**Kick-off: shelf-mounted six-axis spot welding arm**

Our customers build car-body welding lines. They need an arm that stands on a raised shelf beside the line and works forward and downward, so that floor robots can share the same station. They bolt it into their own cells, so its interfaces must hold from unit to unit. Plan for 300 a year.

**Work**
- Payload is 150 kg with the gun's hose pack on the arm, 165 kg without it.
- Reach is 3,140 mm from the swivel axis to the wrist centre. The wrist centre must also get 1,700 mm below the shelf.
- Permitted load moments are 868 N m on roll, 868 on bend and 490 on twist.
- Speeds are 105°/s on the three main axes, then 175, 150 and 240°/s on roll, bend and twist.
- The swivel turns ±180°.
- Repeatability is ±0.2 mm at the tool.

**Installation**
- Mass is at most 2,100 kg, lifted by crane in one piece.
- The fixed base stays within 1,100 × 750 mm.
- Weld spatter is constant. Protection is IP54.
- ISO 10218-1 applies. The three main axes need mechanical stops that hold at full speed and load.
- Any motor must be changeable with the arm left on its shelf.

**Interfaces, fixed**
- Tool face: six M10 on Ø92 and six on Ø125, 12 mm deep, with a Ø63 pilot recess. Two 9 mm dowel holes lie on the inner circle and two 10 mm on the outer.
- The customer's cabinet runs on 400 V three-phase at 5 kVA. It gives 12 A at 24 V for brakes and connects through one size 24 B heavy-duty connector at the base.
- Gun services run from the base to the upper arm: compressed air (Rc 3/8) and 24 signal wires with fieldbus.

Processes and suppliers are open.

# The design

## What the shelf and the gun ask

I size for 165 kg, which is 1,619 N. With the arm level and stretched, the flange is 2,625 mm from the shoulder, so the payload alone asks 1,619 × 2.625 = 4.25 kN m there. With the links' own weight I estimate 9.4 kN m. At the elbow the payload asks 1,619 × 1.475 = 2.4 kN m, and about 3.6 with the links.

The shoulder stands 740 mm ahead of the swivel axis and 450 mm above the shelf. The lower arm is 1,150 mm. The forearm line is offset 250 mm and runs 1,225 mm to the wrist centre, or 1,250 mm direct from the elbow. Reach is 740 + 1,150 + 1,250 = 3,140 mm. The lower arm swings to 80° below level, which puts the wrist centre 1,930 mm under the shelf.

## Choices that set the layout

| Choice | Alternative, at the brief's limits | Why it loses |
|---|---|---|
| Shoulder 740 mm forward | 300 mm forward, links 440 mm longer | Payload moment rises to 1,619 × 3.065 = 5.0 kN m, and the shoulder hub would lie over the base, whose edge is at 400 mm |
| Spring balancer | Counterweight giving 6 kN m at 0.7 m | 6,000 / (9.81 × 0.7) = 870 kg, which breaks the mass limit |
| Wrist motors behind the elbow casing | Motors near the wrist | Each kilogram moved 1.1 m outward costs 11 N m at the elbow, and the motors sit in the spatter |
| Tipping swivel stop | One fixed stop | Stop and lug have width, so ±180° is lost |

## Taking weight off the shoulder

Two nested springs give 46 + 27 = 73 N/mm. Over a 444 mm stroke they are compressed 110 to 554 mm, so they pull with 8 to 40 kN. With the arm level the pull is 30 kN on a 0.20 m lever, or 6.0 kN m. The drive keeps 3.4 kN m. The outer spring's 34 mm wire sees about 560 MPa at full stroke.

The rod crosses the shoulder axis, so the balancer hangs 300 mm off the middle plane, beyond the lower arm. That tilts the shoulder reducer with about 40 kN × 0.25 m = 10 kN m, so I specify main bearings for 15 kN m.

## Six drives

| Axis | Motor × ratio × efficiency | Usable, N m | Asked, N m | Motor rpm at full speed |
|---|---|---|---|---|
| Swivel | 22 × 198 × 0.83 | 3,620 | acceleration only | 3,465 |
| Shoulder | 35 × 210 × 0.85 | 6,250 | 3,400 level; about 5,100 stretched back, 5,600 with the load's centre far out | 3,675 |
| Elbow | 35 × 201 × 0.84 | 4,900 (reducer) | about 3,560 | 3,520 |
| Roll | 8.2 × 134 × 0.83 | 900 (reducer) | 868 | 3,905 |
| Bend | 8.2 × 151 × 0.79 | 980 | 868 | 3,770 |
| Twist | 8.2 × 94 × 0.72 | 540 (reducer) | 490 | 3,765 |

The motors run to 4,000 rpm. Peak torque is 2.5 times rated. Shoulder and elbow share one motor, which has the swivel's section with a 130 mm stack in place of 60. Loaded like the swivel's it would give 22 × 130 / 60 = 48 N m, so 35 N m needs no longer frame. With an estimated 3,900 kg m² at full stretch, the swivel reaches 1.83 rad/s in 1.83 × 3,900 / 9,050 = 0.8 s. The shoulder brake holds 46 × 210 = 9.7 kN m.

Gear stages sit ahead of the cycloidal reducers, which divide their backlash. On the swivel, 0.2 mm at 165 mm radius, divided by 42, is 0.09 mm at full reach. The swivel motor's pedestal stands on its foot alone, as the table's recess leaves 0.3 mm under the spigot. If both touched, it could stand askew and spoil the mesh.

## Three motions through one forearm

Three concentric shafts run from spur pairs at the elbow. The outer one drives the roll reducer. The middle one turns the bend reducer through a bevel pair. The inner one reaches the twist reducer through three bevel pairs. The price is four bevel pairs to set with shims, and a differential: bend and twist motors must follow roll, and twist must follow bend, in software.

The forearm is an aluminium tube, because its weight loads both elbow and shoulder. At its narrowing, Ø128 outside and Ø102 inside, the payload gives 1,619 × 0.91 / 123 cm³ = 12 MPa.

## Pieces, materials and processes

At 300 a year sand patterns pay and permanent dies do not. Castings get draft, cored hollows and, mostly, 3 mm of stock on machined faces. The base tower's rear wall is 18 mm thick, which leaves 5 mm behind its 13 mm tapped holes. A 14 mm wall would leave 1 mm, and casting scatter could open some.

| Pieces | Material | Process |
|---|---|---|
| Base, swivel ring and table, head, pedestal, bracket, lower arm, elbow casing, wrist base and housing, balancer front cap | ductile iron | sand cast, machined |
| Forearm, wrist covers, motor frames | aluminium A356 | sand cast, machined |
| Motor plate | aluminium 6061-T6 | laser-cut, milled |
| Balancer shell, ring, bosses | S355 | tube and turned pieces; welded, stress-relieved, then honed |
| Balancer rear cap | cast steel | sand cast, welded on |
| Balancer springs | spring steel | hot-coiled |
| Spur gears | 16MnCr5 | turned, hobbed, case-hardened |
| Drive and motor shafts | 42CrMo4 | turned, ground |
| Sleeves, spacers, tool flange | C45 | turned |
| Thin covers, trough, clamps | DC01 | laser-cut, bent where needed |

Bought parts include reducers, frameless motor kits, brakes, encoders, bevel gears, bearings, seals, buffers and connectors.

## Stopping a loaded arm

Crash buffers on the lower arm meet cast posts about half a degree past the shoulder and elbow ranges. They are specified for 2,500 and 1,100 J. On the swivel, a lug under the table tips a Ø55 pin to either end of its slot, which allows 182° each way. A full-speed blow carries ½ × 3,900 × 1.83² = 6.5 kJ and bends the pin, which is then replaced.

## Getting the lines through

The arm's cables and air line enter at the base tower and rise through a 70 mm bore on the swivel axis. Each line hangs slack for 1.1 m, so 182° twists it by 165° a metre. Past the shoulder, four lines share a Ø34 conduit in a rolling bend of about 104 mm radius that always bends the same way. They carry the elbow and wrist supplies, signals and air.

## Building it and changing a motor

1. Build the motors on the bench. Fit swivel reducer, ring and centre gear to the base, then table, head and swivel motor.
2. Add shoulder reducer, lower arm and shoulder motor.
3. Close the balancer in a press and hang it in its bracket. A jacking screw holds the springs while the rod is pinned.
4. Build upper arm and wrist as one unit, hoist it onto the elbow, and add the elbow motor.
5. Lay the loom, fit covers, grease, and set the zeros.

Each motor withdraws with its pinion or input gear, so no arm joint is opened.

## Check against the brief

| Target | Verdict |
|---|---|
| Payload 150/165 kg | Met if the cabinet gives the shoulder motor 26 A, and 65 A at peak, which the customer has to confirm. Reaching forward, the shoulder needs an estimated 4.9 kN m at most. Stretched back it needs about 5.1 kN m with the load's centre at the flange, and 5.6 with it 311 mm beyond, as 868 N m on bend allows. A 30 N m motor would give only 5.36; 35 N m gives 35 × 210 × 0.85 = 6.2 kN m, a tenth above the estimate |
| Reach 3,140 mm; 1,700 mm below shelf | Met: 3,140 and 1,930 mm |
| Wrist moments | Met for the load alone: 900, 980 and 540 N m; not shown with the wrist's own weight, for which roll has only 32 N m left. With the wrist bent square, the moment of all that hangs past the bend axis must be worked out before release, and the roll reducer enlarged if it is more, and beyond about 40 N m the roll motor too |
| Speeds | Met: every motor below 4,000 rpm |
| Swivel ±180° | Met: stop at ±182° |
| Repeatability ±0.2 mm | To be tested |
| Mass 2,100 kg, one lift | Met: about 1,820 kg, on three M20 hoist rings |
| Base 1,100 × 750 mm | Met: 948 × 653 mm over gauge block, grease nipple and stop housing; leaves room for eight M20 anchors at least 496 mm apart across the base |
| IP54, weld spatter | To be tested, with spatter on the plastic conduit, the open leads and the balancer rod's wiper |
| Stops to ISO 10218-1 | Missed at the shoulder with the arm stretched: the payload, its centre 311 mm beyond the flange, brings ½ × 165 × (1.83 × 2.936)² = 2.4 kJ and the links an estimated 1.3 kJ, against a 2.5 kJ buffer. The shoulder buffers must take these 3.7 kJ plus what drive and weight add during the crush; still open are that sum, the load on lug and posts, and the room for longer buffers, as Ø50 all but fills the gap between head and arm. The elbow's 1.1 kJ buffers need the same sum, since the payload alone brings ½ × 165 × (1.83 × 1.786)² = 0.9 kJ there. So does the swivel's pin: the drive can push with 9.05 kN m while it bends, and the lug must not ride over it. Elbow and swivel are then to be tested. The rest of the standard, such as moving an axis without drive power, is still to be checked with the customer's cabinet |
| Motor change on the shelf | Met by layout, with the arm propped first, because each brake leaves with its motor; the junction block comes off before the roll motor. Without payload the balancer lifts a level arm with 6.0 − (9.4 − 4.25) = 0.85 kN m, and harder with the forearm folded back, so two steel blocks lock the shoulder both ways. They come in the crate and aren't in the model. Each stands against one of the shoulder lug's buffers, on two M16 screws through the head's rim, whose holes suit an upright or a level arm. The balancer's whole 6.0 kN m would put 6.0 / 0.236 = 25 kN on a block, and two screws of class 12.9 bear 2 × 157 mm² × 0.6 × 1,220 MPa = 230 kN in shear |
| Tool face, base connector | Met as drawn: six M10 on Ø92 and six on Ø125, 12 mm deep, a Ø63 recess, two 9 mm and two 10 mm dowel holes on those circles, and one 24 B connector. To hold from unit to unit, tool face and shelf dowel holes still need position tolerances on the drawings |
| Gun services | Met: air and signals run from the base's ports to the elbow's through the junction block, which has an air union and signal contacts beside those for motors and encoders. Its 71 contacts and the union take about 67 × 6² + 4 × 10² + 24² = 3,390 mm² of a side of 84 × 70 = 5,880 mm² |
| Brake supply 12 A | Met: 3 × 1.7 + 3 × 1.1 = 8.4 A |
| 5 kVA | To be tested on a real weld cycle |

Weak spots to settle or watch:
- Arm and payload tilt the swivel reducer with about 15 kN m. The order names just that rating, so what a hard stop adds must be worked out before release, and the supplier must confirm the bearings for both.
- The balancer bracket's thick near cheek is prone to shrinkage, so each casting is tested there by ultrasound before it is machined.

## What the stops still lack

The model that follows doesn't yet have the stronger shoulder buffers, and the elbow's buffers and the swivel's pin may prove too weak as well. All three hold up its release, because people could be hurt.

design.py (build123d, millimetres) builds the pieces and their assembly, and ends with product, the parts list, where each made piece names the folder of its shop programs. Its other words: bodies: what moves as one, the first standing still; joins: how the copies of a body hold; joints: a tree, each at 0 in the pose drawn; stops: copies that meet at the end of a range; loops: pins that close a linkage; couples: gears, screws, belts and cables; followers: pushed along until they touch; springs: their two ends; cables: drawn only; order: each copy with the way it comes from, and how far; show: about six seconds of the product at work; stands: false if it is held, hung or bolted down; mounted: what a wall, door or bench holds; pushed: stays until it is moved on; yearly: how many are made in a year; spec: the ratings, loads, sizes and flows of such a product; drives: what moves each axis; tools: tool points with their payload. Part 1 of 5:

FILE: design.py
"""Shelf-mounted six-axis spot welding arm: 150 kg payload, 3140 mm reach, 1820 kg."""

import math
from contextlib import contextmanager
from functools import cache
from typing import NamedTuple

from build123d import *


# ---------------------------------------------------------------- axes and pose
SHOULDER_X, SHOULDER_Z = -740, 450
LOWER_ARM = 1150
ELBOW_OFFSET = 250
FOREARM = 1225
WRIST = 225
ARM_RISE = 30  # the lower arm above level; the forearm is square to it and the flange faces down
SHOULDER_RANGE, ELBOW_RANGE = (-130 + ARM_RISE, 80 + ARM_RISE), (-79.4, 78)

CRANK, CRANK_LAG = 222, 57.5  # the balancer's pin: radius, and degrees behind the lower arm
TRUNNION_X, TRUNNION_Z = 270, 778
BALANCER_Y = 300  # beyond the lower arm, so that the rod can cross the shoulder axis

# ---------------------------------------------------------------- shop standards
DRAFT = 1.2
STOCK = 3  # on the machined faces of castings
LEAD = 0.8  # lead-in chamfer of seats and spigots
PLAY = 0.04  # small pilots and sliding hubs, off the shaft
REGISTER = 0.03  # pilots of motors and reducers: h6 in an H7 seat, which is finished to a bore gauge
TIGHT = 0.02  # pressed hubs and bearings of 40 bore and more, on the shaft
SNUG = 0.01  # smaller bearings (k5), and the seats of outer rings (M6)
DIAMOND_LANDS = 6  # a diamond pin's two lands are a sixth of its diameter wide, and its head has the play of a small pilot
SHRINK = 0.09  # a stator in its aluminium frame, which is heated to take it
SHIM = 0.5  # a DIN 988 pack in steps of 0.1, which sets a bevel mesh; where a circlip closes the stack, a second pack under the clip makes up the rest
BACKLASH = 0.2  # takes up the hardening distortion of hobbed flanks, which are lapped in and not ground
# Screws are class 12.9, zinc-flake coated, and go in with thread-locker, which also seals those in the wall of a gear room; it is not drawn
# ISO 4762 screws by thread: pitch, clearance hole, head, counterbore, key
SCREWS = {3: (0.5, 3.4, 5.5, 6.5, 2.5), 4: (0.7, 4.5, 7, 8, 3), 5: (0.8, 5.5, 8.5, 10, 4), 6: (1, 6.6, 10, 11, 5), 8: (1.25, 9, 13, 15, 6),
          10: (1.5, 11, 16, 18, 8), 12: (1.75, 13.5, 18, 20, 10), 16: (2, 17.5, 24, 26, 14), 20: (2.5, 22, 30, 34, 17)}
# DIN 6885 keys by width: height, depth in the shaft, depth in the hub
KEYS = {5: (5, 3, 2.3), 6: (6, 3.5, 2.8), 8: (7, 4, 3.3)}
# DIN 625 ball bearings: bore, outside, width, grams
BEARINGS = {"6010": (50, 80, 16, 260), "6202": (15, 35, 11, 45), "6203": (17, 40, 12, 65), "6205": (25, 52, 15, 130), "6207": (35, 72, 17, 290),
            "6802": (15, 24, 5, 7), "6806": (30, 42, 7, 26), "6807": (35, 47, 7, 30), "6812": (60, 78, 10, 105), "6902": (15, 28, 7, 16), "6909": (45, 68, 12, 130)}
# ISO 355 taper roller bearing 30202
TAPER_BORE = 15  # bore
TAPER_OD = 35  # outside diameter
TAPER_T = 11.75  # width in all, back to back
TAPER_B = 11  # width of the inner ring
TAPER_CW = 10  # width of the outer ring
TAPER_RI = 0.6  # inner ring: corner radius at the back, smallest
TAPER_RO = 0.6  # outer ring: corner radius at the back, smallest
TAPER_ROLLER = 4.7  # roller diameter, middle
TAPER_N = 14  # rollers
TAPER_ANGLE = 13.134  # outer raceway from the axis
TAPER_LEAN = 11.067  # roller axis from the shaft's axis
TAPER_APEX = -57.987  # height where the cones meet
TAPER_S = 65.118  # from there to the roller's middle
# DIN 471 circlips by shaft: thickness, groove, groove width; some grooves are a few tenths wide, for the stock inserts
CIRCLIPS = {15: (1, 14.3, 1.3), 30: (1.5, 28.6, 1.6), 45: (1.75, 42.5, 1.85), 50: (2, 47, 2.5)}
SHIMS = {15: 21, 45: 55}  # DIN 988 outside diameters by bore
# ISO 12240-1 spherical plain bearings by bore: outside, inner ring's width, outer ring's width, sphere, grams
PIVOTS = {40: (62, 28, 22, 53, 310), 50: (75, 35, 28, 66, 550)}
TRUNNION_PIVOT, EYE_PIVOT = PIVOTS
END_WASHER = (13, 35, 5)  # DIN 6340 M12
HUB_WASHER = (5.5, 22, 4)  # clamps a gear on a 15 or 19 shaft
BUFFER_STUD = (10, 1.5, 12)  # thread, pitch, length
WAYS = {"+X": (1, 0, 0), "-X": (-1, 0, 0), "+Y": (0, 1, 0), "-Y": (0, -1, 0), "+Z": (0, 0, 1), "-Z": (0, 0, -1)}
UP = (Align.CENTER, Align.CENTER, Align.MIN)
DOWN = (Align.CENTER, Align.CENTER, Align.MAX)


def spigot(d):
    """A large pilot for a seat of diameter d; its clearance grows with the size."""
    return round(d - 0.06 - d / 2000, 2)


def close_spigot(d):
    """A pilot that sets a gear pair's centre distance: just the clearance that turning and milling need."""
    return round(d - 0.06 - d / 6000, 2)


# ---------------------------------------------------------------- sketching
def polar(r, degrees, at=(0, 0)):
    return at[0] + r * math.cos(math.radians(degrees)), at[1] + r * math.sin(math.radians(degrees))


def circle(d, count, start=0, at=(0, 0), skip=()):
    """Points on a bolt circle."""
    return [polar(d / 2, start + 360 * k / count, at) for k in range(count) if k not in skip]


def grid(us, vs):
    return [(u, v) for u in us for v in vs]


def rect(u0, u1, v0, v1, r=0):
    return [(u0, v0, r), (u1, v0, r), (u1, v1, r), (u0, v1, r)]


def both_sides(corners, axis):
    """Half an outline and its mirror image; axis 0 mirrors the first coordinate, 1 the second."""
    return [*corners, *((*c[:axis], -c[axis], *c[axis + 1:]) for c in reversed(corners) if c[axis])]


def on(way, level, points=((0, 0),)):
    """Work planes that look along way at that level. Points are (x, y) for Z, (x, z) for Y and (y, z) for X."""
    axis = "XYZ".index(way[1])
    return [Plane((*p[:axis], level, *p[axis:2]), x_dir=(0, 1, 0) if axis == 0 else (1, 0, 0), z_dir=WAYS[way]) for p in points]


def at(way, level, point=(0, 0)):
    return on(way, level, [point])[0]


def radial(r, degrees, z):
    """A work plane on a cylinder about Z, which looks outward."""
    return Plane((*polar(r, degrees), z), x_dir=(0, 0, 1), z_dir=(*polar(1, degrees), 0))


def bends(corners):
    """For each corner (u, v, radius) of an outline: where its arc begins, its middle and its end."""
    points = [Vector(c[0], c[1]) for c in corners]
    for k, corner in enumerate(corners):
        here, radius = points[k], corner[2] if len(corner) > 2 else 0
        back, ahead = (points[k - 1] - here).normalized(), (points[(k + 1) % len(points)] - here).normalized()
        half = math.acos(max(-1, min(1, back.dot(ahead)))) / 2
        if radius:
            reach = radius / math.tan(half)
            yield here + back * reach, here + (back + ahead).normalized() * (radius / math.sin(half) - radius), here + ahead * reach
        else:
            yield here, None, here


def anticlockwise(corners):
    return corners if sum(a[0] * b[1] - a[1] * b[0] for a, b in zip(corners, [*corners[1:], corners[0]])) > 0 else corners[::-1]


def outline(corners):
    """A sketch face from corners (u, v) or (u, v, radius)."""
    arcs, edges = list(bends(anticlockwise(corners))), []
    for (start, middle, end), following in zip(arcs, arcs[1:] + arcs[:1]):
        if middle is not None:
            edges.append(Edge.make_three_point_arc(start, middle, end))
        if (following[0] - end).length > 1e-6:
            edges.append(Edge.make_line(end, following[0]))
    return Face(Wire(edges))


def inset(corners, by):
    """The outline with each side moved inward."""
    corners, out = anticlockwise(corners), []
    for k, (u, v, *radius) in enumerate(corners):
        here = Vector(u, v)
        a, b = (here - Vector(*corners[k - 1][:2])).normalized(), (Vector(*corners[(k + 1) % len(corners)][:2]) - here).normalized()
        moved = here + Vector(-a.Y - b.Y, a.X + b.X) * (by / (1 + a.dot(b)))
        r = radius[0] if radius else 0
        out.append((moved.X, moved.Y, max(r - math.copysign(1, a.cross(b).Z) * by, 0.5) if r else 0))
    return out


def round_about(r, first, last, centre=(0, 0)):
    """Corners that make an arc of radius r from one angle to another."""
    count = math.ceil(abs(last - first) / 125)
    step = (last - first) / count
    return [(*polar(r / math.cos(math.radians(step / 2)), first + step * (k + 0.5), centre), r) for k in range(count)]


def tangent(r, degrees, along, centre=(0, 0)):
    """A point on a circle's tangent."""
    return polar(along, degrees + 90, polar(r, degrees, centre))


def lofted(axis, sections, rounded=(), edge=0):
    """A straight loft along an axis through (level, corners), with the edges at some levels rounded."""
    index = "XYZ".index(axis)
    with BuildPart() as block:
        loft([at("-Y" if axis == "Y" else "+" + axis, level).location * outline(corners) for level, corners in sections], ruled=True)
        if edge:
            fillet([e for e in block.edges() if any(all(abs(tuple(v)[index] - level) < 1e-4 for v in e.vertices()) for level in rounded)], edge)
    return block.solid()


def slab(corners, axis, start, end, edge=0, draft=DRAFT):
    """An outline drawn along an axis from start to end. It narrows by the draft, and its far edge is rounded."""
    return lofted(axis, [(start, corners), (end, inset(corners, abs(end - start) * math.tan(math.radians(draft))))], [end], edge)


def parted(corners, axis, low, parting, high, edge=0):
    """A slab that is widest at the mould's parting."""
    return lofted(axis, [(level, inset(corners, abs(level - parting) * math.tan(math.radians(DRAFT)))) for level in (low, parting, high)], [low, high], edge)


def spun(corners, axis="Z", centre=(0, 0)):
    """A body of revolution from corners (radius, level) or (radius, level, fillet)."""
    return Solid.revolve(Plane.XZ * outline(corners), 360, Axis.Z).moved(at("+" + axis, 0, centre).location)


def peg(d, axis, start, end, centre=(0, 0), edge=0):
    """A round boss or core print, with draft."""
    return spun([(0, start), (d / 2, start), (d / 2 - abs(end - start) * math.tan(math.radians(DRAFT)), end, edge), (0, end)], axis, centre)


def arc_wall(inner, outer, first, last, centre, start, end):
    """A part of a ring about a Y axis, from one angle to another, with draft."""
    lean = abs(end - start) * math.tan(math.radians(DRAFT))
    ring = spun([(inner, start), (outer, start), (outer - lean, end), (inner + lean, end)], "Y", centre)
    return ring & slab([centre, polar(2 * outer, first, centre), polar(2 * outer, last, centre)], "Y", start, end)


def steps(start, *lengths):
    """The line of a turned piece from (diameter, up to) pairs."""
    line = []
    for d, end in lengths:
        line += [(d, start), (d, end)]
        start = end
    return line


class Turned(NamedTuple):
    """A turned piece: its outside and its bore as (diameter, z) from bottom to top. Square outer corners are chamfered, except at the levels in plain."""
    outside: list
    inside: list = ()
    chamfer: float = 0.5
    plain: tuple = ()

    def line(self, bore=False):
        points, side = (self.inside, -1) if bore else (self.outside, 1)
        far = 9999 if bore else 0
        points, out = [(far, points[0][1]), *points, (far, points[-1][1])], []
        for a, b, c in zip(points, points[1:], points[2:]):
            size = min(self.chamfer, abs(a[0] - c[0]) / 5)
            if b[1] in self.plain:
                out.append(b)
            elif a[1] == b[1] and b[0] == c[0] and side * (b[0] - a[0]) > 0.4:
                out += [(b[0] - 2 * side * size, b[1]), (b[0], b[1] + size)]
            elif a[0] == b[0] and b[1] == c[1] and side * (b[0] - c[0]) > 0.4:
                out += [(b[0], b[1] - size), (b[0] - 2 * side * size, b[1])]
            else:
                out.append(b)
        return out

    def section(self):
        outside = self.line()
        inside = self.line(True) if self.inside else [(0, outside[0][1]), (0, outside[-1][1])]
        return Plane.XZ * outline([(d / 2, z) for d, z in outside + inside[::-1]])


# ---------------------------------------------------------------- machined features
class Facing(NamedTuple):
    """An end face: all that stands above the plane is cut off."""
    name: str
    place: Plane

    def tools(self):
        return [Solid.make_cylinder(1600, 40, self.place)]


class Flat(NamedTuple):
    """A rectangular pad or pocket, with the cutter's radius in its corners."""
    name: str
    place: Plane
    width: float
    length: float
    high: float = 2 * STOCK
    radius: float = 10

    def tools(self):
        face = outline(rect(-self.width / 2, self.width / 2, -self.length / 2, self.length / 2, self.radius))
        return [Solid.extrude(face, (0, 0, self.high)).moved(self.place.location)]


class Land(NamedTuple):
    """A round face, with a spigot of diameter boss left standing, or with a hole of diameter hole already in it."""
    name: str
    place: Plane
    d: float
    boss: float = 0
    hole: float = 0
    high: float = 2 * STOCK

    def tools(self):
        r, b, h = self.d / 2, self.boss / 2, self.high
        rim = [(b - LEAD, h), (b, h - LEAD)] if b else [(0, h)]
        return [spun([(b, 0), (r, 0), (r, h), *rim]).moved(self.place.location)]


class Seat(NamedTuple):
    """A finished bore or recess with a lead-in; hole is the cored or machined hole that it opens up."""
    name: str
    place: Plane
    d: float
    depth: float
    hole: float = 0
    lead: float = LEAD

    def tools(self):
        r = self.d / 2
        mouth = [(r, -self.lead), (r + self.lead, 0)] if self.lead else [(r, 0)]
        return [spun([(0, -self.depth), (r, -self.depth), *mouth, (0, 0)]).moved(self.place.location)]


class Holes(NamedTuple):
    """Drilled holes. thread: tapped so deep; sink: a counterbore's diameter and depth; ream: H7."""
    name: str
    places: list
    d: float
    depth: float
    thread: float = 0
    pitch: float = 0
    sink: tuple = ()
    ream: bool = False

    def tools(self):
        r = self.d / 2
        line = [(r - self.pitch / 2, -self.depth), (r - self.pitch / 2, -self.thread), (r, -self.thread)] if 0 < self.thread < self.depth else [(r, -self.depth)]
        line += [(r, -self.sink[1]), (self.sink[0] / 2, -self.sink[1]), (self.sink[0] / 2, 0)] if self.sink else [(r, 0)]
        hole = spun([(0, -self.depth), *line, (0, 0)])
        return [hole.moved(place.location) for place in self.places]

    def threads(self):
        return [{"male": False, "d": self.d, "pitch": self.pitch, "from": tuple(p.origin), "to": tuple(p.offset(-self.thread).origin)} for p in self.places]


class Keyseat(NamedTuple):
    """A closed DIN 6885 keyseat on the +X side of a shaft of diameter d."""
    d: float
    width: float
    length: float
    middle: float
    tight: float = 0

    @property
    def floor(self):
        return Plane((self.d / 2 - KEYS[self.width][1], 0, self.middle), x_dir=(0, 0, 1), z_dir=(1, 0, 0))

    def tools(self):
        half = (self.width - self.tight) / 2
        face = outline(rect(-self.length / 2, self.length / 2, -half, half, half))
        return [Solid.extrude(face, (0, 0, 10)).moved(self.floor.location)]


class Keyway(NamedTuple):
    """A broached DIN 6885 keyway on the +X side of a bore of diameter d."""
    d: float
    width: float
    start: float
    end: float

    @property
    def reach(self):
        return self.d / 2 + KEYS[self.width][2]

    def tools(self):
        return [Solid.make_box(self.reach, self.width, self.end - self.start, Plane((0, -self.width / 2, self.start)))]


class Groove(NamedTuple):
    """A groove round a shaft, or in a bore if d is the larger."""
    shaft: float
    d: float
    start: float
    width: float

    def tools(self):
        return [spun(rect(self.d / 2, self.shaft / 2 + math.copysign(1, self.shaft - self.d), self.start, self.start + self.width))]


def clip_groove(shaft, face, side):
    """For a DIN 471 circlip that bears on a face at that level; side is 1 if the clip lies above the face, and -1 if below."""
    _, d, width = CIRCLIPS[shaft]
    return Groove(shaft, d, face - width * (side < 0), width)


class Teeth(NamedTuple):
    """Involute spur teeth, 20 degrees, with one tooth on +X."""
    module: float
    count: int
    start: float
    end: float

    @property
    def tip(self):
        return self.module * (self.count + 2)

    def tools(self):
        flank = tooth_flank(self.module, self.count)
        edges = []
        for k in range(self.count):
            turn, pitch = 360 * k / self.count, 360 / self.count
            rise, fall = [polar(r, turn - a) for r, a in flank], [polar(r, turn + a) for r, a in reversed(flank)]
            edges += [Edge.make_spline(rise), Edge.make_line(rise[-1], fall[0]), Edge.make_spline(fall),
                      Edge.make_line(fall[-1], polar(flank[0][0], turn + pitch - flank[0][1]))]
        gaps = Face(Wire.make_circle(self.tip / 2 + 5), [Wire(edges)])
        return [Solid.extrude(gaps, (0, 0, self.end - self.start)).moved(Location((0, 0, self.start)))]


def tooth_flank(module, count):
    """(radius, half the tooth's angle) from the root to just past the tip."""
    pitch, pressure = module * count / 2, math.radians(20)
    base, involute = pitch * math.cos(pressure), lambda a: math.tan(a) - a
    half = (math.pi * module / 2 - BACKLASH / 2) / (2 * pitch) + involute(pressure)
    radii = [pitch + module * h for h in (-1.25, -0.8, -0.35, 0.1, 0.6, 1.1)]
    return [(r, math.degrees(half - involute(math.acos(min(1, base / r))))) for r in radii]


class Bolts(NamedTuple):
    """Socket screws M size x length. places lie on the joint face and look toward the heads; grip is what they clamp."""
    name: str
    places: list
    size: int
    length: float
    grip: float

    def clear(self, sink=0, start=0, end=None):
        """Their holes in the clamped piece, counterbored sink deep; start and end where they clamp several pieces."""
        top = (self.grip if end is None else end) + sink
        _, hole, _, bore, _ = SCREWS[self.size]
        return Holes(self.name, [p.offset(top) for p in self.places], hole, top - start, sink=(bore, sink) if sink else ())

    def tapped(self, through=0):
        pitch = SCREWS[self.size][0]
        thread = through or math.ceil(self.length - self.grip + 1.5 * pitch)
        return Holes(self.name, self.places, self.size, through or math.ceil(thread + 2.5 * pitch), thread, pitch)

    def moved(self, location):
        return self._replace(places=[Plane(location * p.location) for p in self.places])


def machine(*features):
    """Cuts the features from the part that is being built."""
    for feature in features:
        add(feature.tools(), mode=Mode.SUBTRACT, clean=False)


def turned_piece(shape, *features):
    with BuildPart() as piece:
        revolve(shape.section(), Axis.Z)
        machine(*features)
    return piece.part


def blend(builder, solid, radius):
    """Adds a solid to a casting, with a fillet where the two meet."""
    add(solid)
    fillet(builder.edges(Select.NEW), radius)


# ---------------------------------------------------------------- frames of the links
ARM = Pos(SHOULDER_X, 0, SHOULDER_Z) * Rot(0, ARM_RISE - 90, 0)  # z runs from shoulder to elbow
FORE = ARM * Pos(0, 0, LOWER_ARM + ELBOW_OFFSET) * Rot(0, -90, 0)  # z runs along the forearm, the elbow axis lies at -x
ROLL = FORE * Pos(0, 0, FOREARM)  # at the wrist centre
HAND = ROLL * Rot(0, -ARM_RISE, 0)  # z runs to the tool flange
SHOULDER, ELBOW_ON_ARM, ELBOW = (SHOULDER_X, SHOULDER_Z), (0, LOWER_ARM), (-ELBOW_OFFSET, 0)
TRUNNION = (TRUNNION_X, TRUNNION_Z)
CRANK_PIN = polar(CRANK, 90 - CRANK_LAG)
EYE = (ARM * Pos(CRANK_PIN[0], BALANCER_Y, CRANK_PIN[1])).position
BALANCER = Plane((TRUNNION_X, BALANCER_Y, TRUNNION_Z), x_dir=Vector(0, 1, 0).cross(EYE - (TRUNNION_X, BALANCER_Y, TRUNNION_Z)),
                 z_dir=EYE - (TRUNNION_X, BALANCER_Y, TRUNNION_Z)).location  # z runs to the rod's eye
EYE_REACH = (EYE - BALANCER.position).length
SHELF = Pos(0, 0, -(HAND * Pos(0, 0, WRIST)).position.Z)


# ================================================================ servo motors
class Motor(NamedTuple):
    """An AC servo motor. z = 0 is its mounting face and the shaft points to -z."""
    name: str
    side: float  # square flange
    flange: float
    pilot: float
    bolt_circle: float
    bolt: int
    relief: float  # radius of the corner scallops
    stator: tuple  # outside, bore, stack from, stack to
    frame: float  # where the frame ends
    shield: float  # where the end shield ends
    brake: tuple  # diameter, length, screw circle, screw, screw length, N m
    cover: float  # where the brake cover ends
    tie: tuple  # tie screws: place, size, length
    front: str
    rear: str
    seal: tuple
    rotor_seat: float
    stub: tuple  # output: diameter, length, key width, key length
    brake_key: tuple
    torque: float
    amps: float
    pin: float  # length of the dowel that keys the stator
    plug: str
    family: str  # whose seal, end shield, brake and cover it has
    longer: float = 0  # than its family's first


BIG = Motor("Main motor", 180, 18, 114.3, 200, 12, 16, (150, 98, 28, 88), 106, 118, (148, 55, 132, 6, 65, 46), 189, ((77, 39), 6, 80),
            "6207", "6205", (35, 52, 7), 42, (28, 60, 8, 32), (8, 20), 22, 16, 16, "Main power plug", "Main motor")
SMALL = Motor("Wrist motor", 130, 12, 110, 145, 8, 11, (108, 70, 24, 70), 84, 94, (103, 43, 90, 5, 50, 12), 152, ((55, 27), 4, 60),
              "6205", "6203", (25, 40, 7), 30, (19, 44, 6, 25), (5, 16), 8.2, 6, 12, "Power plug", "Wrist motor")
MORE_STACK = 70  # shoulder and elbow have the swivel's motor with a longer stack
LONG = BIG._replace(name="Arm motor", stator=(*BIG.stator[:3], BIG.stator[3] + MORE_STACK), frame=BIG.frame + MORE_STACK, shield=BIG.shield + MORE_STACK,
                    cover=BIG.cover + MORE_STACK, torque=35, amps=26, longer=MORE_STACK)
PILOT_HIGH, SHAFT_SHOULDER = 4, 8  # in front of the mounting face
FRONT_BEARING_Z = 5
# The front bearing is pressed home and locates the rotor; the rear one slides in the end shield, and a wave washer preloads both
WAVE_WASHERS = {"6205": (44, 51, 0.5, 3.5, 155), "6203": (33, 39, 0.4, 3, 105)}  # by rear bearing: inside, outside, thickness, free height, N as fitted
WAVES, WAVE_GAP, WAVE_BITE = 4, 2, 0.15
END_TURNS = 7
DOME_D, DOME_HIGH, DOME_WALL = 94, 26, 6
ENCODER_D, ENCODER_FOOT, ENCODER_HIGH, ENCODER_BORE, ENCODER_BLIND = 58, 78, 24, 10, 12
TETHER_THICK, TETHER_WIDE, TETHER_HIGH = 0.4, 10, 3  # the encoder's spring coupling
BRAKE_ROOM = 3.5  # between the brake and its cover's cored inside
STATOR_PIN_D = 5
PLUG_THREAD, PLUG_PITCH = 20, 1.5  # ISO 965 M20 x 1.5 entries for the angled receptacles


def motor_section(m, side):
    """The square body with a scallop at each mounting screw."""
    half, notch = side / 2, m.bolt_circle / 2 / math.sqrt(2) - m.relief
    return both_sides(both_sides([(notch, half, 5), (notch, notch, m.relief), (half, notch, 5)], 1), 0)


def motor_bolts(m, length):
    return Bolts("motor screws", on("+Z", 0, circle(m.bolt_circle, 4, 45)), m.bolt, length, m.flange)


def tie_screws(m):
    (u, v), size, length = m.tie
    return Bolts("tie screws", on("+Z", m.frame, [(u, v), (-v, u), (-u, -v), (v, -u)]), size, length, length - 2 * size)


def brake_screws(m):
    _, length, pitch_circle, size, screw, _ = m.brake
    return Bolts("brake screws", on("+Z", m.shield, circle(pitch_circle, 3, 60)), size, screw, length)


def encoder_screws(m):
    return Bolts("encoder screws", on("+Z", m.shield + m.brake[1], circle(68, 2, 90)), 4, 10, TETHER_THICK)


def hub_screw(m):
    """Draws the encoder's blind hollow shaft onto the motor shaft's end."""
    return Bolts("encoder hub screw", on("+Z", m.shield + m.brake[1] + ENCODER_BLIND), 4, 10, 3.9)


def power_entry(m):
    """A longer frame has narrowed further by its draft."""
    return at("+X", round(m.side / 2 - 5 - m.longer * math.tan(math.radians(DRAFT)), 1), (0, m.frame - 16))


def signal_entry(m):
    return at("+Z", m.cover + DOME_HIGH)


def stator_pin(m):
    """The mouth of the pin's hole, on the frame's side."""
    return at("-X", 1.5 - m.side / 2, (0, (sum(m.stator[2:]) - m.longer) / 2))


def rear_bearing_z(m):
    return m.shield - 5 - WAVE_GAP - BEARINGS[m.rear][2]


@cache
def motor_frame_casting(m):
    half, bore, hub = m.side / 2, m.stator[0] / 2 - 2, BEARINGS[m.front][1] / 2
    floor, hub_top = m.stator[2] - END_TURNS - 4, FRONT_BEARING_Z + BEARINGS[m.front][2]
    with BuildPart() as frame:
        add(slab(rect(-half, half, -half, half, m.relief), "Z", -2, m.flange + 1, 2))
        add(slab(motor_section(m, m.side - 3), "Z", 0, m.frame + 2))
        add(peg(m.pilot + 5, "Z", -2, -PILOT_HIGH - 2))
        add(spun([(0, m.frame + 2), (bore, m.frame + 2), (bore - (m.frame - floor) * math.tan(math.radians(1.05)), floor, 2), (hub + 6.2, floor, 1.5), (hub + 6, hub_top, 1), (hub - 2, hub_top),
                  (hub - 2.5, FRONT_BEARING_Z + 2), (0, FRONT_BEARING_Z + 2)]), mode=Mode.SUBTRACT)
    return frame.part


def motor_frame_cuts(m):
    _, outer, width, _ = BEARINGS[m.front]
    return [Facing("pilot end", at("-Z", -PILOT_HIGH)),
            Land("mounting face and pilot", at("-Z", 0), 1.4 * m.side, m.pilot - REGISTER, high=PILOT_HIGH),
            Facing("shield face", at("+Z", m.frame)),
            Seat("stator bore", at("+Z", m.frame), m.stator[0], m.frame - m.stator[2], m.stator[0] - 8),
            Seat("bearing seat", at("+Z", FRONT_BEARING_Z + width), outer - SNUG, width, m.seal[1] - 12),
            Seat("seal bore", at("+Z", FRONT_BEARING_Z), m.seal[1], FRONT_BEARING_Z + PILOT_HIGH),
            motor_bolts(m, 0).clear(2), tie_screws(m).tapped(),
            Holes("stator pin", [stator_pin(m)], STATOR_PIN_D, m.pin, ream=True), Land("receptacle face", power_entry(m), 30),
            Holes("power entry", [power_entry(m)], PLUG_THREAD, 12, 12, PLUG_PITCH)]


def make_motor_frame(m):
    with BuildPart() as frame:
        add(motor_frame_casting(m))
        machine(*motor_frame_cuts(m))
    return frame.part


@cache
def end_shield_casting(m):
    with BuildPart() as shield:
        add(slab(motor_section(m, m.side - 6), "Z", m.frame - 2, m.shield + 2))
        add(peg(m.stator[0] + 4, "Z", m.frame - 2, m.frame - 5))
        add(peg(BEARINGS[m.rear][1] + 14, "Z", m.frame - 2, rear_bearing_z(m), edge=2))
    return shield.part


def end_shield_cuts(m):
    bore, outer, width, _ = BEARINGS[m.rear]
    return [Facing("braking face", at("+Z", m.shield)),
            Land("spigot end", at("-Z", m.frame - 3), m.stator[0] + 8, outer + 20, high=3),
            Land("joint face and spigot", at("-Z", m.frame), 1.3 * m.side, spigot(m.stator[0]), high=3),
            Seat("bearing seat", at("-Z", rear_bearing_z(m)), outer + TIGHT, width + WAVE_GAP, outer - 8),
            Holes("shaft hole", on("+Z", m.shield), outer - 8, 5),
            Holes("brake lead", on("+Z", m.shield, [(m.brake[2] / 2, 0)]), 6, m.shield - m.frame + 3),
            brake_screws(m).tapped(m.shield - m.frame + 3), tie_screws(m).clear(end=m.shield - m.frame)]


def make_end_shield(m):
    with BuildPart() as shield:
        add(end_shield_casting(m))
        machine(*end_shield_cuts(m))
    return shield.part


def make_wave_washer(m):
    """Drawn a little into the ring and the floor that it presses on."""
    inside, outside, thick, _, _ = WAVE_WASHERS[m.rear]
    rise = (WAVE_GAP + 2 * WAVE_BITE - thick) / 2
    with BuildPart() as washer:
        rims = [Edge.make_spline([(*polar(d / 2, a), rise * (1 - math.cos(math.radians(WAVES * a))) - WAVE_BITE) for a in range(0, 360, 9)], periodic=True) for d in (inside, outside)]
        add(Solid.extrude(Face.make_surface_from_curves(*rims), (0, 0, thick)))
    return washer.part


@cache
def brake_cover_body(m):
    with BuildPart() as cover:
        add(slab(motor_section(m, m.side - 6), "Z", m.shield - 2, m.cover, 3))
        blend(cover, peg(DOME_D, "Z", m.cover - 1, m.cover + DOME_HIGH + 2, edge=10), 3)
    return cover.part


def brake_cover_room(m):
    r, roof, dome = m.brake[0] / 2 + BRAKE_ROOM, m.shield + m.brake[1] + m.brake[3] + 4, DOME_D / 2 - DOME_WALL
    return spun([(0, m.shield - 2), (r + 1.3, m.shield - 2), (r, roof, 2), (dome, roof, 2), (dome - 1, m.cover + DOME_HIGH - 8, 5), (0, m.cover + DOME_HIGH - 8)])


def brake_cover_cuts(m):
    ties = tie_screws(m)
    return [Facing("joint face", at("-Z", m.shield)), Facing("receptacle face", signal_entry(m)),
            ties.clear(m.cover - m.frame - ties.grip, m.shield - m.frame),
            Holes("signal entry", [signal_entry(m)], PLUG_THREAD, 8, 8, PLUG_PITCH)]


def make_brake_cover(m):
    with BuildPart() as cover:
        add(brake_cover_body(m))
        add(brake_cover_room(m), mode=Mode.SUBTRACT)
        machine(*brake_cover_cuts(m))
    return cover.part


def motor_shaft(m):
    front, _, width, _ = BEARINGS[m.front]
    rear, tail = BEARINGS[m.rear][0], m.shield + m.brake[1]
    stub = m.stub[0] + (SNUG if m is SMALL else -0.02)  # the wrist's pinions are pressed on, k6
    return Turned(steps(-m.stub[1], (stub, -SHAFT_SHOULDER), (front + SNUG, FRONT_BEARING_Z + width), (m.rotor_seat + 4, m.stator[2]),
                        (m.rotor_seat - PLAY, rear_bearing_z(m)), (rear + SNUG, m.shield + 28), (ENCODER_BORE - 0.02, tail + ENCODER_BLIND)))


def motor_keyseats(m):
    d, length, width, key = m.stub
    return [Keyseat(d, width, key, -length + 4 + key / 2), Keyseat(BEARINGS[m.rear][0], *m.brake_key, m.shield + 13)]


def end_screw(length, grip):
    """Holds a gear on a main motor's shaft, in its DIN 332 M12 centre."""
    return Bolts("end screw", on("-Z", -BIG.stub[1]), 12, length, grip)


PINION_OVER = 3  # a wrist pinion's seat ends so far past the shaft, so that the end screw draws it against the shaft's shoulder
PINION_SCREW = Bolts("end screw", on("-Z", -SMALL.stub[1]), 5, 20, PINION_OVER + HUB_WASHER[2])


def motor_shaft_cuts(m):
    return [*motor_keyseats(m), hub_screw(m).tapped(), (PINION_SCREW if m is SMALL else end_screw(30, 5)).tapped()]


def make_motor_shaft(m):
    return turned_piece(motor_shaft(m), *motor_shaft_cuts(m))


def make_stator(m):
    outside, bore, start, end = m.stator
    return turned_piece(Turned(steps(start, (outside + SHRINK, end)), steps(start, (bore, end)), 0.3),
                        Holes("pin hole", [stator_pin(m)], STATOR_PIN_D, m.pin + 2))


def make_windings(m):
    """The end turns on both sides of the stack, and the slot liner between them."""
    outside, bore, start, end = m.stator
    with BuildPart() as windings:
        add(spun([(bore / 2 - 0.4, start - END_TURNS, 2), (outside / 2 - 5, start - END_TURNS, 3), (outside / 2 - 5, start), (bore / 2, start),
                  (bore / 2, end), (outside / 2 - 5, end), (outside / 2 - 5, end + END_TURNS, 3), (bore / 2 - 0.4, end + END_TURNS, 2)]))
    return windings.part


def make_rotor(m):
    _, bore, start, end = m.stator
    return turned_piece(Turned(steps(start, (bore - 2, end)), steps(start, (m.rotor_seat, end))))


def make_brake_body(m):
    d, length, pitch_circle, size, _, _ = m.brake
    with BuildPart() as body:
        revolve(Turned(steps(m.shield + 10, (d - 1, m.shield + 17), (d, m.shield + length)), steps(m.shield + 10, (BEARINGS[m.rear][0] + 18, m.shield + length)), 1).section(), Axis.Z)
        with Locations(*brake_screws(m).places):
            Cylinder(size - 0.5, 10, align=UP)  # spacer sleeves
        machine(brake_screws(m).clear(), encoder_screws(m).tapped())
    return body.part


def make_brake_disc(m):
    bore, (_, _, pitch_circle, size, _, _) = BEARINGS[m.rear][0], m.brake
    return turned_piece(Turned(steps(m.shield, (pitch_circle - 2 * size - 2, m.shield + 10), (bore + 17, m.shield + 25)), steps(m.shield, (bore, m.shield + 25))),
                        Keyway(bore, m.brake_key[0], m.shield, m.shield + 25))


def make_encoder_body():
    """It rides on the shaft in its own bearings; two spring-steel wings keep it from turning, and give along and across the shaft."""
    t, r, foot = TETHER_THICK, ENCODER_D / 2, ENCODER_FOOT / 2
    with BuildPart() as body:
        revolve(Turned(steps(TETHER_HIGH, (ENCODER_D, ENCODER_HIGH)), steps(TETHER_HIGH, (20, 16), (ENCODER_BORE + 2, ENCODER_HIGH))).section(), Axis.Z)
        for side in (-1, 1):
            wing = [(12, TETHER_HIGH + t), (12, TETHER_HIGH - 1), (r + 1, TETHER_HIGH - 1), (r + 1, t), (foot, t), (foot, 0), (r + 1 - t, 0),
                    (r + 1 - t, TETHER_HIGH - 1 - t), (12 - t, TETHER_HIGH - 1 - t), (12 - t, TETHER_HIGH + t)]
            add(slab([(side * u, v) for u, v in wing], "X", -TETHER_WIDE / 2, TETHER_WIDE / 2, draft=0))
        machine(Holes("foot", on("+Z", t, circle(68, 2, 90)), 4.5, t))
    return body.part


def make_encoder_hub():
    return turned_piece(Turned(steps(1, (19.9, 15.9)), steps(1, (ENCODER_BORE, ENCODER_BLIND), (4.5, 15.9)), 0.3, (ENCODER_BLIND,)))


PLUGS = {"Main power plug": (38, 62, 58), "Power plug": (28, 62, 52), "Encoder plug": (20, 14, 44)}  # barrel, height of the elbow, length of the mated plug


def make_angled_plug(size):
    """A keyed angled receptacle with its mated plug; the cable leaves along +X."""
    d, high, length = size
    with BuildPart() as plug:
        Cylinder(PLUG_THREAD / 2, 5, align=DOWN)
        Cylinder(14, 3, align=UP)
        Cylinder(min(d / 2 - 1, 13), high, align=UP)
        with Locations((0, 0, high)):
            Sphere(d / 2 + 0.5)
        with Locations(at("+X", 0, (0, high))):
            Cylinder(d / 2 - 2, length, align=UP)
        with Locations(at("+X", length - 24, (0, high))):
            Cylinder(d / 2 + 1, 12, align=UP)  # coupling nut
        if high > 40:
            with Locations((0, 0, 18)):
                Cylinder(d / 2 + 2, 16, align=UP)
                Cylinder(d / 2 - 1, high - 18, align=UP)
    return plug.part


# ================================================================ cycloidal reducers, bought with their main bearings and seals
class Reducer(NamedTuple):
    """z = 0 is the carrier's output face. case: its turned outside; nose, tail and bore: the carrier's."""
    name: str
    ratio: float
    rated: float
    case: list
    nose: float
    tail: float
    bore: float
    kilograms: tuple  # case, carrier, input
    shield: float = 0  # an end shield on the case that carries the input
    tilt: float = 0  # the moment that its main bearings bear for life, where that chose it

    @property
    def length(self):
        return self.case[-1][1]


S_RED = Reducer("Swivel", 42, 3920, steps(8, (370, 32), (456, 64), (370 - 0.06, 76), (350, 130)), 300, 300, 113, (46, 30, 4), 8, tilt=15000)  # by arm and payload at full stretch
L_RED = Reducer("Shoulder", 210, 7000, steps(8, (290, 45), (395, 80), (320 - REGISTER, 92), (290, 160)), 250, 240, 52, (37, 55, 1.6), tilt=15000)  # the balancer tilts it with 10 kN m
U_RED = Reducer("Elbow", 201, 4900, steps(8, (280, 45), (325, 75), (280 - REGISTER, 85), (212, 137)), 230, 186, 52, (22, 32, 1.5), 8)
R_RED = Reducer("Roll", 63, 900, steps(6, (138, 19), (176, 67), (138 - REGISTER, 77)), 124, 120, 70.1, (5.2, 4, 0.8))
B_RED = Reducer("Bend", 71, 980, steps(10, (165 - REGISTER, 49), (205, 62), (spigot(165), 78)), 130, 130, 44, (6.2, 5.6, 0.8), 8)
T_RED = Reducer("Twist", 71, 540, steps(5, (136, 43), (168, 57), (128 - REGISTER, 77)), 110, 104, 21, (3.2, 4.4, 0.2))


CAMS, CAM_RISE = (30, 50), 10


def make_reducer_case(r, *holes):
    race, neck = r.nose + 6, r.case[4][1] - 6
    shield = [(r.bore, r.length)] if r.shield else []
    return turned_piece(Turned(r.case, steps(r.case[0][1], (r.nose + 0.1, 22), (race + 0.1, neck), (r.tail + 0.1, r.length - r.shield), *shield), 1), *holes)


def make_reducer_carrier(r, *holes):
    race, neck, end = r.nose + 6, r.case[4][1] - 6, r.length - r.shield - 0.1
    return turned_piece(Turned(steps(0, (r.nose - REGISTER, 22.05), (race, neck - 0.05), (r.tail, end)), steps(0, (r.bore, CAMS[0]), (r.bore + CAM_RISE + 1, CAMS[1]), (r.bore, end)), 1), *holes)


def with_cams(r):
    """The lengths of an input member up to the end of its cams."""
    return (r.bore - 0.1, CAMS[0] + 0.05), (r.bore + CAM_RISE, CAMS[1] - 0.05)


def key_holes(r, bolts):
    """Through the end shield, for the carrier's screws."""
    return Holes("access", [p.offset(r.length) for p in bolts.places], SCREWS[bolts.size][3], r.shield)


# ================================================================ standard parts
@cache
def make_screw(size, length):
    _, _, head, _, key = SCREWS[size]
    with BuildPart() as screw:
        revolve(Turned(steps(-length, (size, 0), (head, size)), chamfer=0.1 * size).section(), Axis.Z)
        with BuildSketch(Plane.XY.offset(size)):
            RegularPolygon(key / 2, 6, major_radius=False)
        extrude(amount=-0.55 * size, mode=Mode.SUBTRACT)
    return screw.part


def make_ring(bore, outside, width, chamfer=0.5):
    return turned_piece(Turned(steps(0, (outside, width)), steps(0, (bore, width)), chamfer))


def raceway(number, gap):
    """The inner ring's land and groove, or with a gap the balls that run in it."""
    bore, outside, width, _ = BEARINGS[number]
    land, groove = (bore + share * (outside - bore) + 2 * gap for share in (0.32, 0.22))
    return (land, 0.3 * width + gap), (groove, 0.7 * width - gap), (land, width)


def make_inner_ring(number):
    bore, _, width, _ = BEARINGS[number]
    return turned_piece(Turned(steps(0, *raceway(number, 0)), steps(0, (bore, width)), 0.3))


def make_outer_ring(number):
    """With the balls, cage and seals, which stand back from the faces."""
    bore, outside, width, _ = BEARINGS[number]
    lip, (first, balls, (land, _)) = outside - 0.32 * (outside - bore), raceway(number, 0.03)
    return turned_piece(Turned(steps(0, (outside, width)), steps(0, (lip, 0.4), first, balls, (land, width - 0.4), (lip, width)), 0.3))


def make_taper_outer_ring():
    slope = math.tan(math.radians(TAPER_ANGLE))
    with BuildPart() as ring:
        Cylinder(TAPER_OD / 2, TAPER_CW, align=(Align.CENTER, Align.CENTER, Align.MIN))
        fillet(ring.edges().filter_by(GeomType.CIRCLE).sort_by(Axis.Z)[0], TAPER_RO)
        Cone(0.04 - TAPER_APEX * slope, 0.04 + (TAPER_CW - TAPER_APEX) * slope, TAPER_CW, align=(Align.CENTER, Align.CENTER, Align.MIN), mode=Mode.SUBTRACT)
    return ring.part


def make_taper_inner_ring():
    half = math.radians(TAPER_ANGLE - TAPER_LEAN)  # the roller's own taper
    slope = math.tan(math.radians(TAPER_LEAN) - half)
    long = 0.68 * TAPER_B
    low, high = TAPER_T - 0.87 * TAPER_B, TAPER_T - 0.19 * TAPER_B  # the raceway lies between two ribs
    r_low, r_high = (low - TAPER_APEX) * slope + 0.05, (high - TAPER_APEX) * slope + 0.05
    cage = (TAPER_BORE + TAPER_OD) / 4 + 0.2 * TAPER_ROLLER
    flare = 0.41 * TAPER_B * math.tan(math.radians(TAPER_LEAN))
    with BuildPart() as ring:
        with Locations((0, 0, (low + high) / 2)):
            Cone(cage - flare, cage + flare, 0.82 * TAPER_B)
            Cone(cage - flare - 0.12 * TAPER_ROLLER, cage + flare - 0.12 * TAPER_ROLLER, 0.82 * TAPER_B, mode=Mode.SUBTRACT)
        with Locations(*[Rot(0, 0, 360 * k / TAPER_N) * Pos(0, 0, TAPER_APEX) * Rot(0, TAPER_LEAN, 0) * Pos(0, 0, TAPER_S) for k in range(TAPER_N)]):
            Cone((TAPER_S - long / 2) * math.tan(half), (TAPER_S + long / 2) * math.tan(half), long)
        with BuildSketch(Plane.XZ):
            Polygon((TAPER_BORE / 2, TAPER_T - TAPER_B), (r_low + 0.12 * TAPER_ROLLER, TAPER_T - TAPER_B), (r_low + 0.12 * TAPER_ROLLER, low), (r_low, low), (r_high, high),
                    (r_high + 0.35 * TAPER_ROLLER, high), (r_high + 0.35 * TAPER_ROLLER, TAPER_T), (TAPER_BORE / 2, TAPER_T), align=None)
        revolve(axis=Axis.Z)
        fillet(ring.edges().filter_by(GeomType.CIRCLE).group_by(Axis.Z)[-1].sort_by(SortBy.RADIUS)[0], TAPER_RI)
    return ring.part


def make_pivot_ball(bore):
    _, width, _, sphere, _ = PIVOTS[bore]
    with BuildPart() as ball:
        Sphere(sphere / 2)
        Cylinder(sphere, width, mode=Mode.INTERSECT)
        Cylinder(bore / 2, width, mode=Mode.SUBTRACT)
    return ball.part


def make_pivot_race(bore):
    outside, _, width, sphere, _ = PIVOTS[bore]
    with BuildPart() as race:
        revolve(Turned(steps(-width / 2, (outside, width / 2)), chamfer=1).section(), Axis.Z)
        Sphere(sphere / 2 + 0.03, mode=Mode.SUBTRACT)
    return race.part


def make_lip_seal(shaft, outside, width):
    with BuildPart() as seal:
        r, big = shaft / 2, outside / 2
        add(spun([(r + 1, 0), (big, 0), (big, width), (big - 1.5, width), (big - 1.5, 1.5), (r + 2.5, 1.5), (r + 2.5, width - 1), (r, width - 1), (r, width - 2.5)]))
    return seal.part


def make_wiper(rod, outside, width):
    with BuildPart() as wiper:
        r, big = rod / 2, outside / 2
        add(spun([(r + 1, 0), (big, 0), (big, width), (r + 2.2, width), (r + 0.8, width + 2), (r, width + 2), (r, width + 1), (r + 1, width - 2)]))
    return wiper.part


def make_breather():
    with BuildPart() as breather:
        revolve(Turned(steps(-8, (10, 0), (11, 12)), steps(-8, (5, 12))).section(), Axis.Z)
        with BuildSketch():
            RegularPolygon(7, 6, major_radius=False)
            Circle(2.5, mode=Mode.SUBTRACT)
        extrude(amount=6)
        with Locations((0, 0, 10)):
            Cylinder(5, 4, align=UP)  # the sintered filter
    return breather.part


def make_key(width, length):
    with BuildPart() as key:
        with BuildSketch():
            SlotOverall(length, width)
        extrude(amount=KEYS[width][0])
    return key.part


def make_circlip(shaft):
    thick, groove, _ = CIRCLIPS[shaft]
    with BuildPart() as clip:
        Cylinder(0.58 * shaft + 1, thick, align=UP)
        Cylinder(groove / 2, thick, align=UP, mode=Mode.SUBTRACT)
        Box(shaft, 2, thick, align=(Align.MIN, Align.CENTER, Align.MIN), mode=Mode.SUBTRACT)
    return clip.part


def make_shim(shaft):
    return make_ring(shaft + 0.1, SHIMS[shaft], SHIM, 0.02)


def make_sealing_cap(d, width):
    with BuildPart() as cap:
        add(spun([(0, 0), (d / 2, 0), (d / 2, -width), (d / 2 - 2, -width), (d / 2 - 2, -2), (0, -2)]))
    return cap.part


def make_grease_plug():
    with BuildPart() as plug:
        revolve(Turned(steps(-8, (10, 0), (14, 3))).section(), Axis.Z)
        with BuildSketch(Plane.XY.offset(3)):
            RegularPolygon(2.5, 6, major_radius=False)
        extrude(amount=-5, mode=Mode.SUBTRACT)
    return plug.part


def make_taper_plug(d, length):
    with BuildPart() as plug:
        revolve(Turned(steps(-length, (d, 0)), chamfer=0.6).section(), Axis.Z)
        with BuildSketch():
            RegularPolygon(d / 4, 6, major_radius=False)
        extrude(amount=-length / 2, mode=Mode.SUBTRACT)
    return plug.part


def make_buffer(d, foot, high):
    """A barrel on a steel foot."""
    stud, _, long = BUFFER_STUD
    with BuildPart() as buffer:
        add(spun([(0, -long), (stud / 2, -long), (stud / 2, 0), (foot / 2, 0), (foot / 2, 3), (d / 2, high / 3, d / 2), (d / 2, 0.7 * high, d / 2), (foot / 2, high), (0, high)]))
    return buffer.part


CONDUIT_D, BAND_CLAMP_WALL, BAND_CLAMP_WIDE = 34, 2.5, 20
BAND_CLAMP_R = CONDUIT_D / 2 + BAND_CLAMP_WALL
BAND_CLAMP_BOLT = Bolts("conduit clamp screw", on("+Z", 0, [(BAND_CLAMP_R + 8, 0)]), 5, 8, 2)


def make_conduit_clamp():
    """A rubber-lined steel band, with its two ends under one screw."""
    with BuildPart() as clamp:
        add(slab(rect(0, BAND_CLAMP_R + 15, 0, BAND_CLAMP_BOLT.grip), "Y", -BAND_CLAMP_WIDE / 2, BAND_CLAMP_WIDE / 2, draft=0))
        with Locations(at("+Y", 0, (0, BAND_CLAMP_R))):
            Cylinder(BAND_CLAMP_R, BAND_CLAMP_WIDE)
            Cylinder(CONDUIT_D / 2, BAND_CLAMP_WIDE, mode=Mode.SUBTRACT)
        machine(BAND_CLAMP_BOLT.clear())
    return clamp.part


LUG_THICK, LUG_LONG, LUG_BARREL = 1, 27, 5.6


def make_earth_lug():
    """A crimped ring terminal; its wire leaves along +X."""
    with BuildPart() as lug:
        Cylinder(7.5, LUG_THICK, align=UP)
        Box(14, 4.8, LUG_THICK, align=(Align.MIN, Align.CENTER, Align.MIN))
        with Locations(at("+X", 13, (0, LUG_BARREL / 2))):
            Cylinder(LUG_BARREL / 2 + 0.2, LUG_LONG - 13, align=UP)
        Cylinder(4.2, LUG_THICK, align=UP, mode=Mode.SUBTRACT)
    return lug.part


def zero_hole(place, depth=8):
    """One of two holes, on either side of a wrist joint, that a bridge gauge enters when the axis stands at zero"""
    return Holes("zeroing hole", [place], 6, depth, ream=True)


def drain(place, depth):
    """An M10 x 1 grease port for a flush DIN 906 plug"""
    return Holes("drain", [place], 10, depth, depth, 1)

def grease_port(place, depth):
    """A spot-faced M10 x 1 port for a DIN 908 plug."""
    return Holes("grease port", [place.offset(3)], 10, depth + 3, depth + 3, 1, (18, 3))


def hoist_thread(place, depth, thread=0):
    """One of three spot-faced M20 threads for swivel hoist rings: on the head, the bracket and the lower arm. With the lower arm upright and the forearm folded down,
    the centre of mass lies well inside their triangle, and none carries more than 10 kN"""
    return Holes("hoist ring thread", [place], 20, depth, thread or depth, 2.5)


def make_dowel(d, length):
    return turned_piece(Turned(steps(0, (d, length)), chamfer=0.1 * d))


def make_diamond_pin(d, length):
    """Its p6 shank is pressed into an H7 hole, where it cannot turn. Four flats leave two lands on its head, toward +Y and -Y."""
    head, land, slope = d - PLAY, d / DIAMOND_LANDS, math.tan(math.radians(30))
    tip = math.sqrt(head ** 2 - land ** 2) / 2 + land / 2 / slope
    with BuildPart() as pin:
        revolve(Turned(steps(0, (d + TIGHT, length / 2), (head, length)), chamfer=0.1 * d).section(), Axis.Z)
        with BuildSketch(Plane.XY.offset(length / 2)):
            Circle(d)
            Polygon((tip * slope, 0), (0, tip), (-tip * slope, 0), (0, -tip), mode=Mode.SUBTRACT)
        extrude(amount=length / 2, mode=Mode.SUBTRACT)
    return pin.part


def make_cover_plate(corners, thick, *holes):
    with BuildPart() as plate:
        extrude(outline(corners), thick)
        machine(*holes)
    return plate.part


# ================================================================ base
BASE_X, BASE_Y, BASE_THICK, BASE_PARTING = 400, 312, 34, 10
DRUM_R, DRUM_TOP = 246, 157
S_SEAT = 96  # the swivel reducer's output face
TOWER_Y, TOWER_REAR, TOWER_LEDGE = 150, 492, 289
ANCHORS = on("+Z", BASE_THICK - 2, grid((-328, 328), (-268, 268)) + grid((-277, 277), (-248, 248)))  # eight M20 into the shelf
S_CARRIER_BOLTS = Bolts("swivel carrier screws", on("+Z", S_SEAT, circle(250, 12, 15)), 16, 120, 98)
GAUGE_Z = 36
GAUGE_BOLTS = Bolts("gauge block screws", on("+Z", GAUGE_Z, [(-345, 0), (-305, 0)]), 12, 45, 28)
GAUGE_DOWELS = on("+Z", GAUGE_Z, grid([-325], (-24, 24)))
GAUGE_ROD = (-380, 0)  # a 10 mm rod drops through the dog into the gauge block when the swivel stands at zero
SENSOR_PLATE = (rect(332, 398, -48, 48, 4), 5)  # reaches under the table's rim, and keeps spatter from the slot
SENSOR_Z = TOWER_LEDGE + SENSOR_PLATE[1]
SENSOR_BOLTS = Bolts("sensor screws", on("+Z", TOWER_LEDGE, grid([384], (-32, 32))), 5, 20, 11)
POINTER = Bolts("pointer screw", on("-X", 402, [(-60, 352)]), 6, 50, 38)  # stands out over the dog's path, to sight the swivel's end of travel by
SENSOR_LEAD = (390, 0)
SENSOR_PLATE_CUTS = [SENSOR_BOLTS.moved(Pos(0, 0, -TOWER_LEDGE)).clear(end=SENSOR_PLATE[1]), Holes("lead", on("+Z", SENSOR_PLATE[1], [SENSOR_LEAD]), 8, SENSOR_PLATE[1])]
CONNECTOR_PLATE = (rect(-135, 135, 14, 126, 6), 8)
CONNECTOR_PLATE_BOLTS = Bolts("connector plate screws", on("+X", TOWER_REAR, grid((-123, 123), (30, 110))), 6, 16, CONNECTOR_PLATE[1])
BATTERY_COVER = (rect(-135, 135, 136, 312, 6), 2)
BATTERY_COVER_BOLTS = Bolts("battery cover screws", on("+X", TOWER_REAR, grid((-123, 123), (150, 298))), 6, 10, BATTERY_COVER[1])
BASE_COVER_D, BASE_COVER_Z, COVER_THICK = 444, 10, 2  # closes the cable way from below
BASE_COVER_BOLTS = Bolts("base cover screws", on("+Z", 0, circle(426, 4, 45)), 6, 10, COVER_THICK)
BASE_COVER_CUTS = [BASE_COVER_BOLTS.clear(), Holes("weep hole", on("+Z", COVER_THICK), 6, COVER_THICK)]
UNDER_BASE = at("-Z", BASE_COVER_Z).location
TUBE_D, TUBE_BORE, TUBE_SEAL = 80, 70, (80, 100, 10)
# The swivel's grease comes by a hose from the connector plate, rises through the reducer and the gears, and leaves by the table's roof
DUCT_ROOF, S_INLET = 62, (0, 82)
S_INLET_FACE = at("-Z", DUCT_ROOF + 2, S_INLET)
EARTH_STACK = (0.8, LUG_THICK, 1.6)  # serrated washer, lug and plain washer, on metal that is masked from the paint
# The swivel's stop: a lug under the table tips a pin over to one side of its slot or the other, which lets it turn 182 degrees each way.
# A blow at full speed and reach, 6.5 kJ, bends the pin over the slot's lip at about 100 kN; the pin is then changed
STOP_PIN_D, STOP_PIN_Z, STOP_LEAN = 55, (-30, 241), 15.5
STOP_Y, STOP_Z, STOP_CHEEK, STOP_PIVOT = 290, 55, 22, (20, 100)
STOP_SLOT = STOP_PIN_D / 2 + 0.9
STOP_PLACE = Pos(0, STOP_Y, STOP_Z) * Rot(0, STOP_LEAN, 0)
STOP_MOUTH = at("+Y", STOP_Y + STOP_SLOT + STOP_CHEEK, (0, STOP_Z))
STOP_PIN = Turned(steps(STOP_PIN_Z[0], (STOP_PIN_D, STOP_PIN_Z[1])), chamfer=2)
STOP_PIN_HOLE = Holes("pivot hole", on("+Y", STOP_PIN_D / 2), STOP_PIVOT[0] + 0.25, STOP_PIN_D)
TOWER_WALL = 382
BASE_EARTH = Bolts("earth screw", [Plane((TOWER_WALL, -60, 215), x_dir=(0, 0, -1), z_dir=(1, 0, 0))], 8, 10, sum(EARTH_STACK))


def stop_slot():
    """Open at the bottom, so that spatter falls through. The leaning pin lies along its lip."""
    def lip(z):
        return (z - STOP_Z) * math.tan(math.radians(STOP_LEAN)) + STOP_PIN_D / 2 / math.cos(math.radians(STOP_LEAN))

    levels = [(BASE_PARTING - 14, 42), (DRUM_TOP - 30, lip(DRUM_TOP - 30)), (DRUM_TOP + 1, lip(DRUM_TOP + 1))]
    halves = [STOP_SLOT + (z - BASE_PARTING) * math.tan(math.radians(DRAFT)) for z, _ in levels]
    return lofted("Z", [(z, rect(-long, long, STOP_Y - half, STOP_Y + half, 8)) for (z, long), half in zip(levels, halves)])


@cache
def base_body():
    plate = both_sides([(BASE_X, -BASE_Y, 15), (305, -BASE_Y, 40), (125, -265, 60), (-125, -265, 60), (-305, -BASE_Y, 40), (-BASE_X, -BASE_Y, 15),
                        (-BASE_X, -190, 20), (-365, -130, 30)], 1)
    with BuildPart() as tower:
        add(slab([(150, BASE_PARTING), (500, BASE_PARTING), (500, 326), (464, 332, 8), (462, 364, 8), (403, 364, 8), (401, TOWER_LEDGE + STOCK), (368, TOWER_LEDGE + STOCK, 8),
                  (365, DRUM_TOP - 2, 12), (150, DRUM_TOP - 2)], "Y", -160, 160, draft=0))
        add(slab(rect(100, 560, -TOWER_Y, TOWER_Y), "Z", BASE_PARTING, 400), mode=Mode.INTERSECT)
    with BuildPart() as base:
        add(parted(plate, "Z", -STOCK - 1, BASE_PARTING, BASE_THICK, 4))
        add(slab(rect(-92, 92, -400, 400), "Z", -STOCK - 2, 7, 0, 20), mode=Mode.SUBTRACT)  # relief between the feet
        blend(base, peg(2 * DRUM_R, "Z", BASE_PARTING + 5, DRUM_TOP, edge=4), 8)
        add(tower.part)
        add(slab(both_sides([(150, -187), (212, -156, 200), (280, -145)], 1), "Z", BASE_PARTING + 6, DRUM_TOP - 6))  # blends the drum into the tower
        add(slab(rect(-86, 86, 215, STOP_MOUTH.origin.Y + 1, 16), "Z", BASE_PARTING, DRUM_TOP - 1, 3))
        add(stop_slot(), mode=Mode.SUBTRACT)
        add(slab(rect(-360, -266, -44, 44, 10), "Z", BASE_THICK - 2, GAUGE_Z + STOCK))
        add(spun([(0, S_SEAT + STOCK), (146, S_SEAT + STOCK), (147, S_SEAT + 8), (172, S_SEAT + 8), (176, 84, 6), (229, 84, 10), (232, DRUM_TOP + 1), (0, DRUM_TOP + 1)]), mode=Mode.SUBTRACT)
    return base.part


@cache
def base_core():
    """The cable way from the tower to the swivel axis, and the tower's rear face."""
    with BuildPart() as core:
        add(spun([(0, -45), (202, -45), (204, BASE_PARTING), (203, DUCT_ROOF, 15), (44, DUCT_ROOF, 8), (44, S_SEAT), (42.5, 150), (0, 150)]))
        add(slab([(150, 24), (474, 24, 8), (474, 312, 8), (417, 312, 8), (417, 272, 8), (TOWER_WALL, 272, 8), (TOWER_WALL, 140, 8), (258, 140, 8), (258, DUCT_ROOF, 8),
                  (150, DUCT_ROOF)], "Y", -128, 128, draft=0))
        add(slab(rect(-108, 108, 30, 110, 12), "X", 470, 510, draft=0))
        add(slab(rect(-108, 108, 156, 292, 12), "X", 470, 510, draft=0))
        add(slab(rect(TOWER_REAR, 560, -165, 165), "Z", BASE_PARTING, 345, draft=0))
    return core.part


BASE_CUTS = [Facing("feet", at("-Z", 0)), Seat("cover recess", at("-Z", 0), BASE_COVER_D + 2, BASE_COVER_Z, 400, 0), BASE_COVER_BOLTS.moved(UNDER_BASE).tapped(),
             Flat("datum edge", at("-Z", BASE_THICK + 1, (352, -BASE_Y - 9)), 100, 22, BASE_THICK + 2),
             Land("reducer boss", at("+Z", S_SEAT + 5), 352, hole=280),
             Seat("reducer seat", at("+Z", S_SEAT + 5), S_RED.nose, 5, 80),
             Seat("seal bore", at("+Z", S_SEAT), TUBE_SEAL[1], TUBE_SEAL[2] + 1, 84),
             Flat("gauge pad", at("+Z", GAUGE_Z, (-317, 0)), 106, 100),
             Flat("sensor pad", at("+Z", TOWER_LEDGE, (376, 0)), 48, 104),
             Holes("sensor lead", on("+Z", TOWER_LEDGE, [SENSOR_LEAD]), 8, 24),
             Holes("anchor holes", [p.offset(3) for p in ANCHORS], 22, BASE_THICK + 1, sink=(42, 3)),
             Holes("shelf dowels", on("-Z", 0, grid((-372, 372), [-225])), 20, BASE_THICK, ream=True),
             Holes("gauge dowels", GAUGE_DOWELS, 8, 11, ream=True), BASE_EARTH.tapped(),
             Holes("stop pivot", [STOP_MOUTH.offset(1)], STOP_PIVOT[0] - TIGHT, STOP_PIVOT[1] + 2, ream=True),
             Holes("grease inlet", [S_INLET_FACE.offset(3)], 10, S_SEAT - DUCT_ROOF + 1, 14, 1, (18, 3)),
             S_CARRIER_BOLTS.tapped(), GAUGE_BOLTS.tapped(), SENSOR_BOLTS.tapped(), POINTER.tapped(), CONNECTOR_PLATE_BOLTS.tapped(), BATTERY_COVER_BOLTS.tapped()]


def make_base():
    with BuildPart() as base:
        add(base_body())
        add(base_core(), mode=Mode.SUBTRACT)
        machine(*BASE_CUTS)
    return base.part
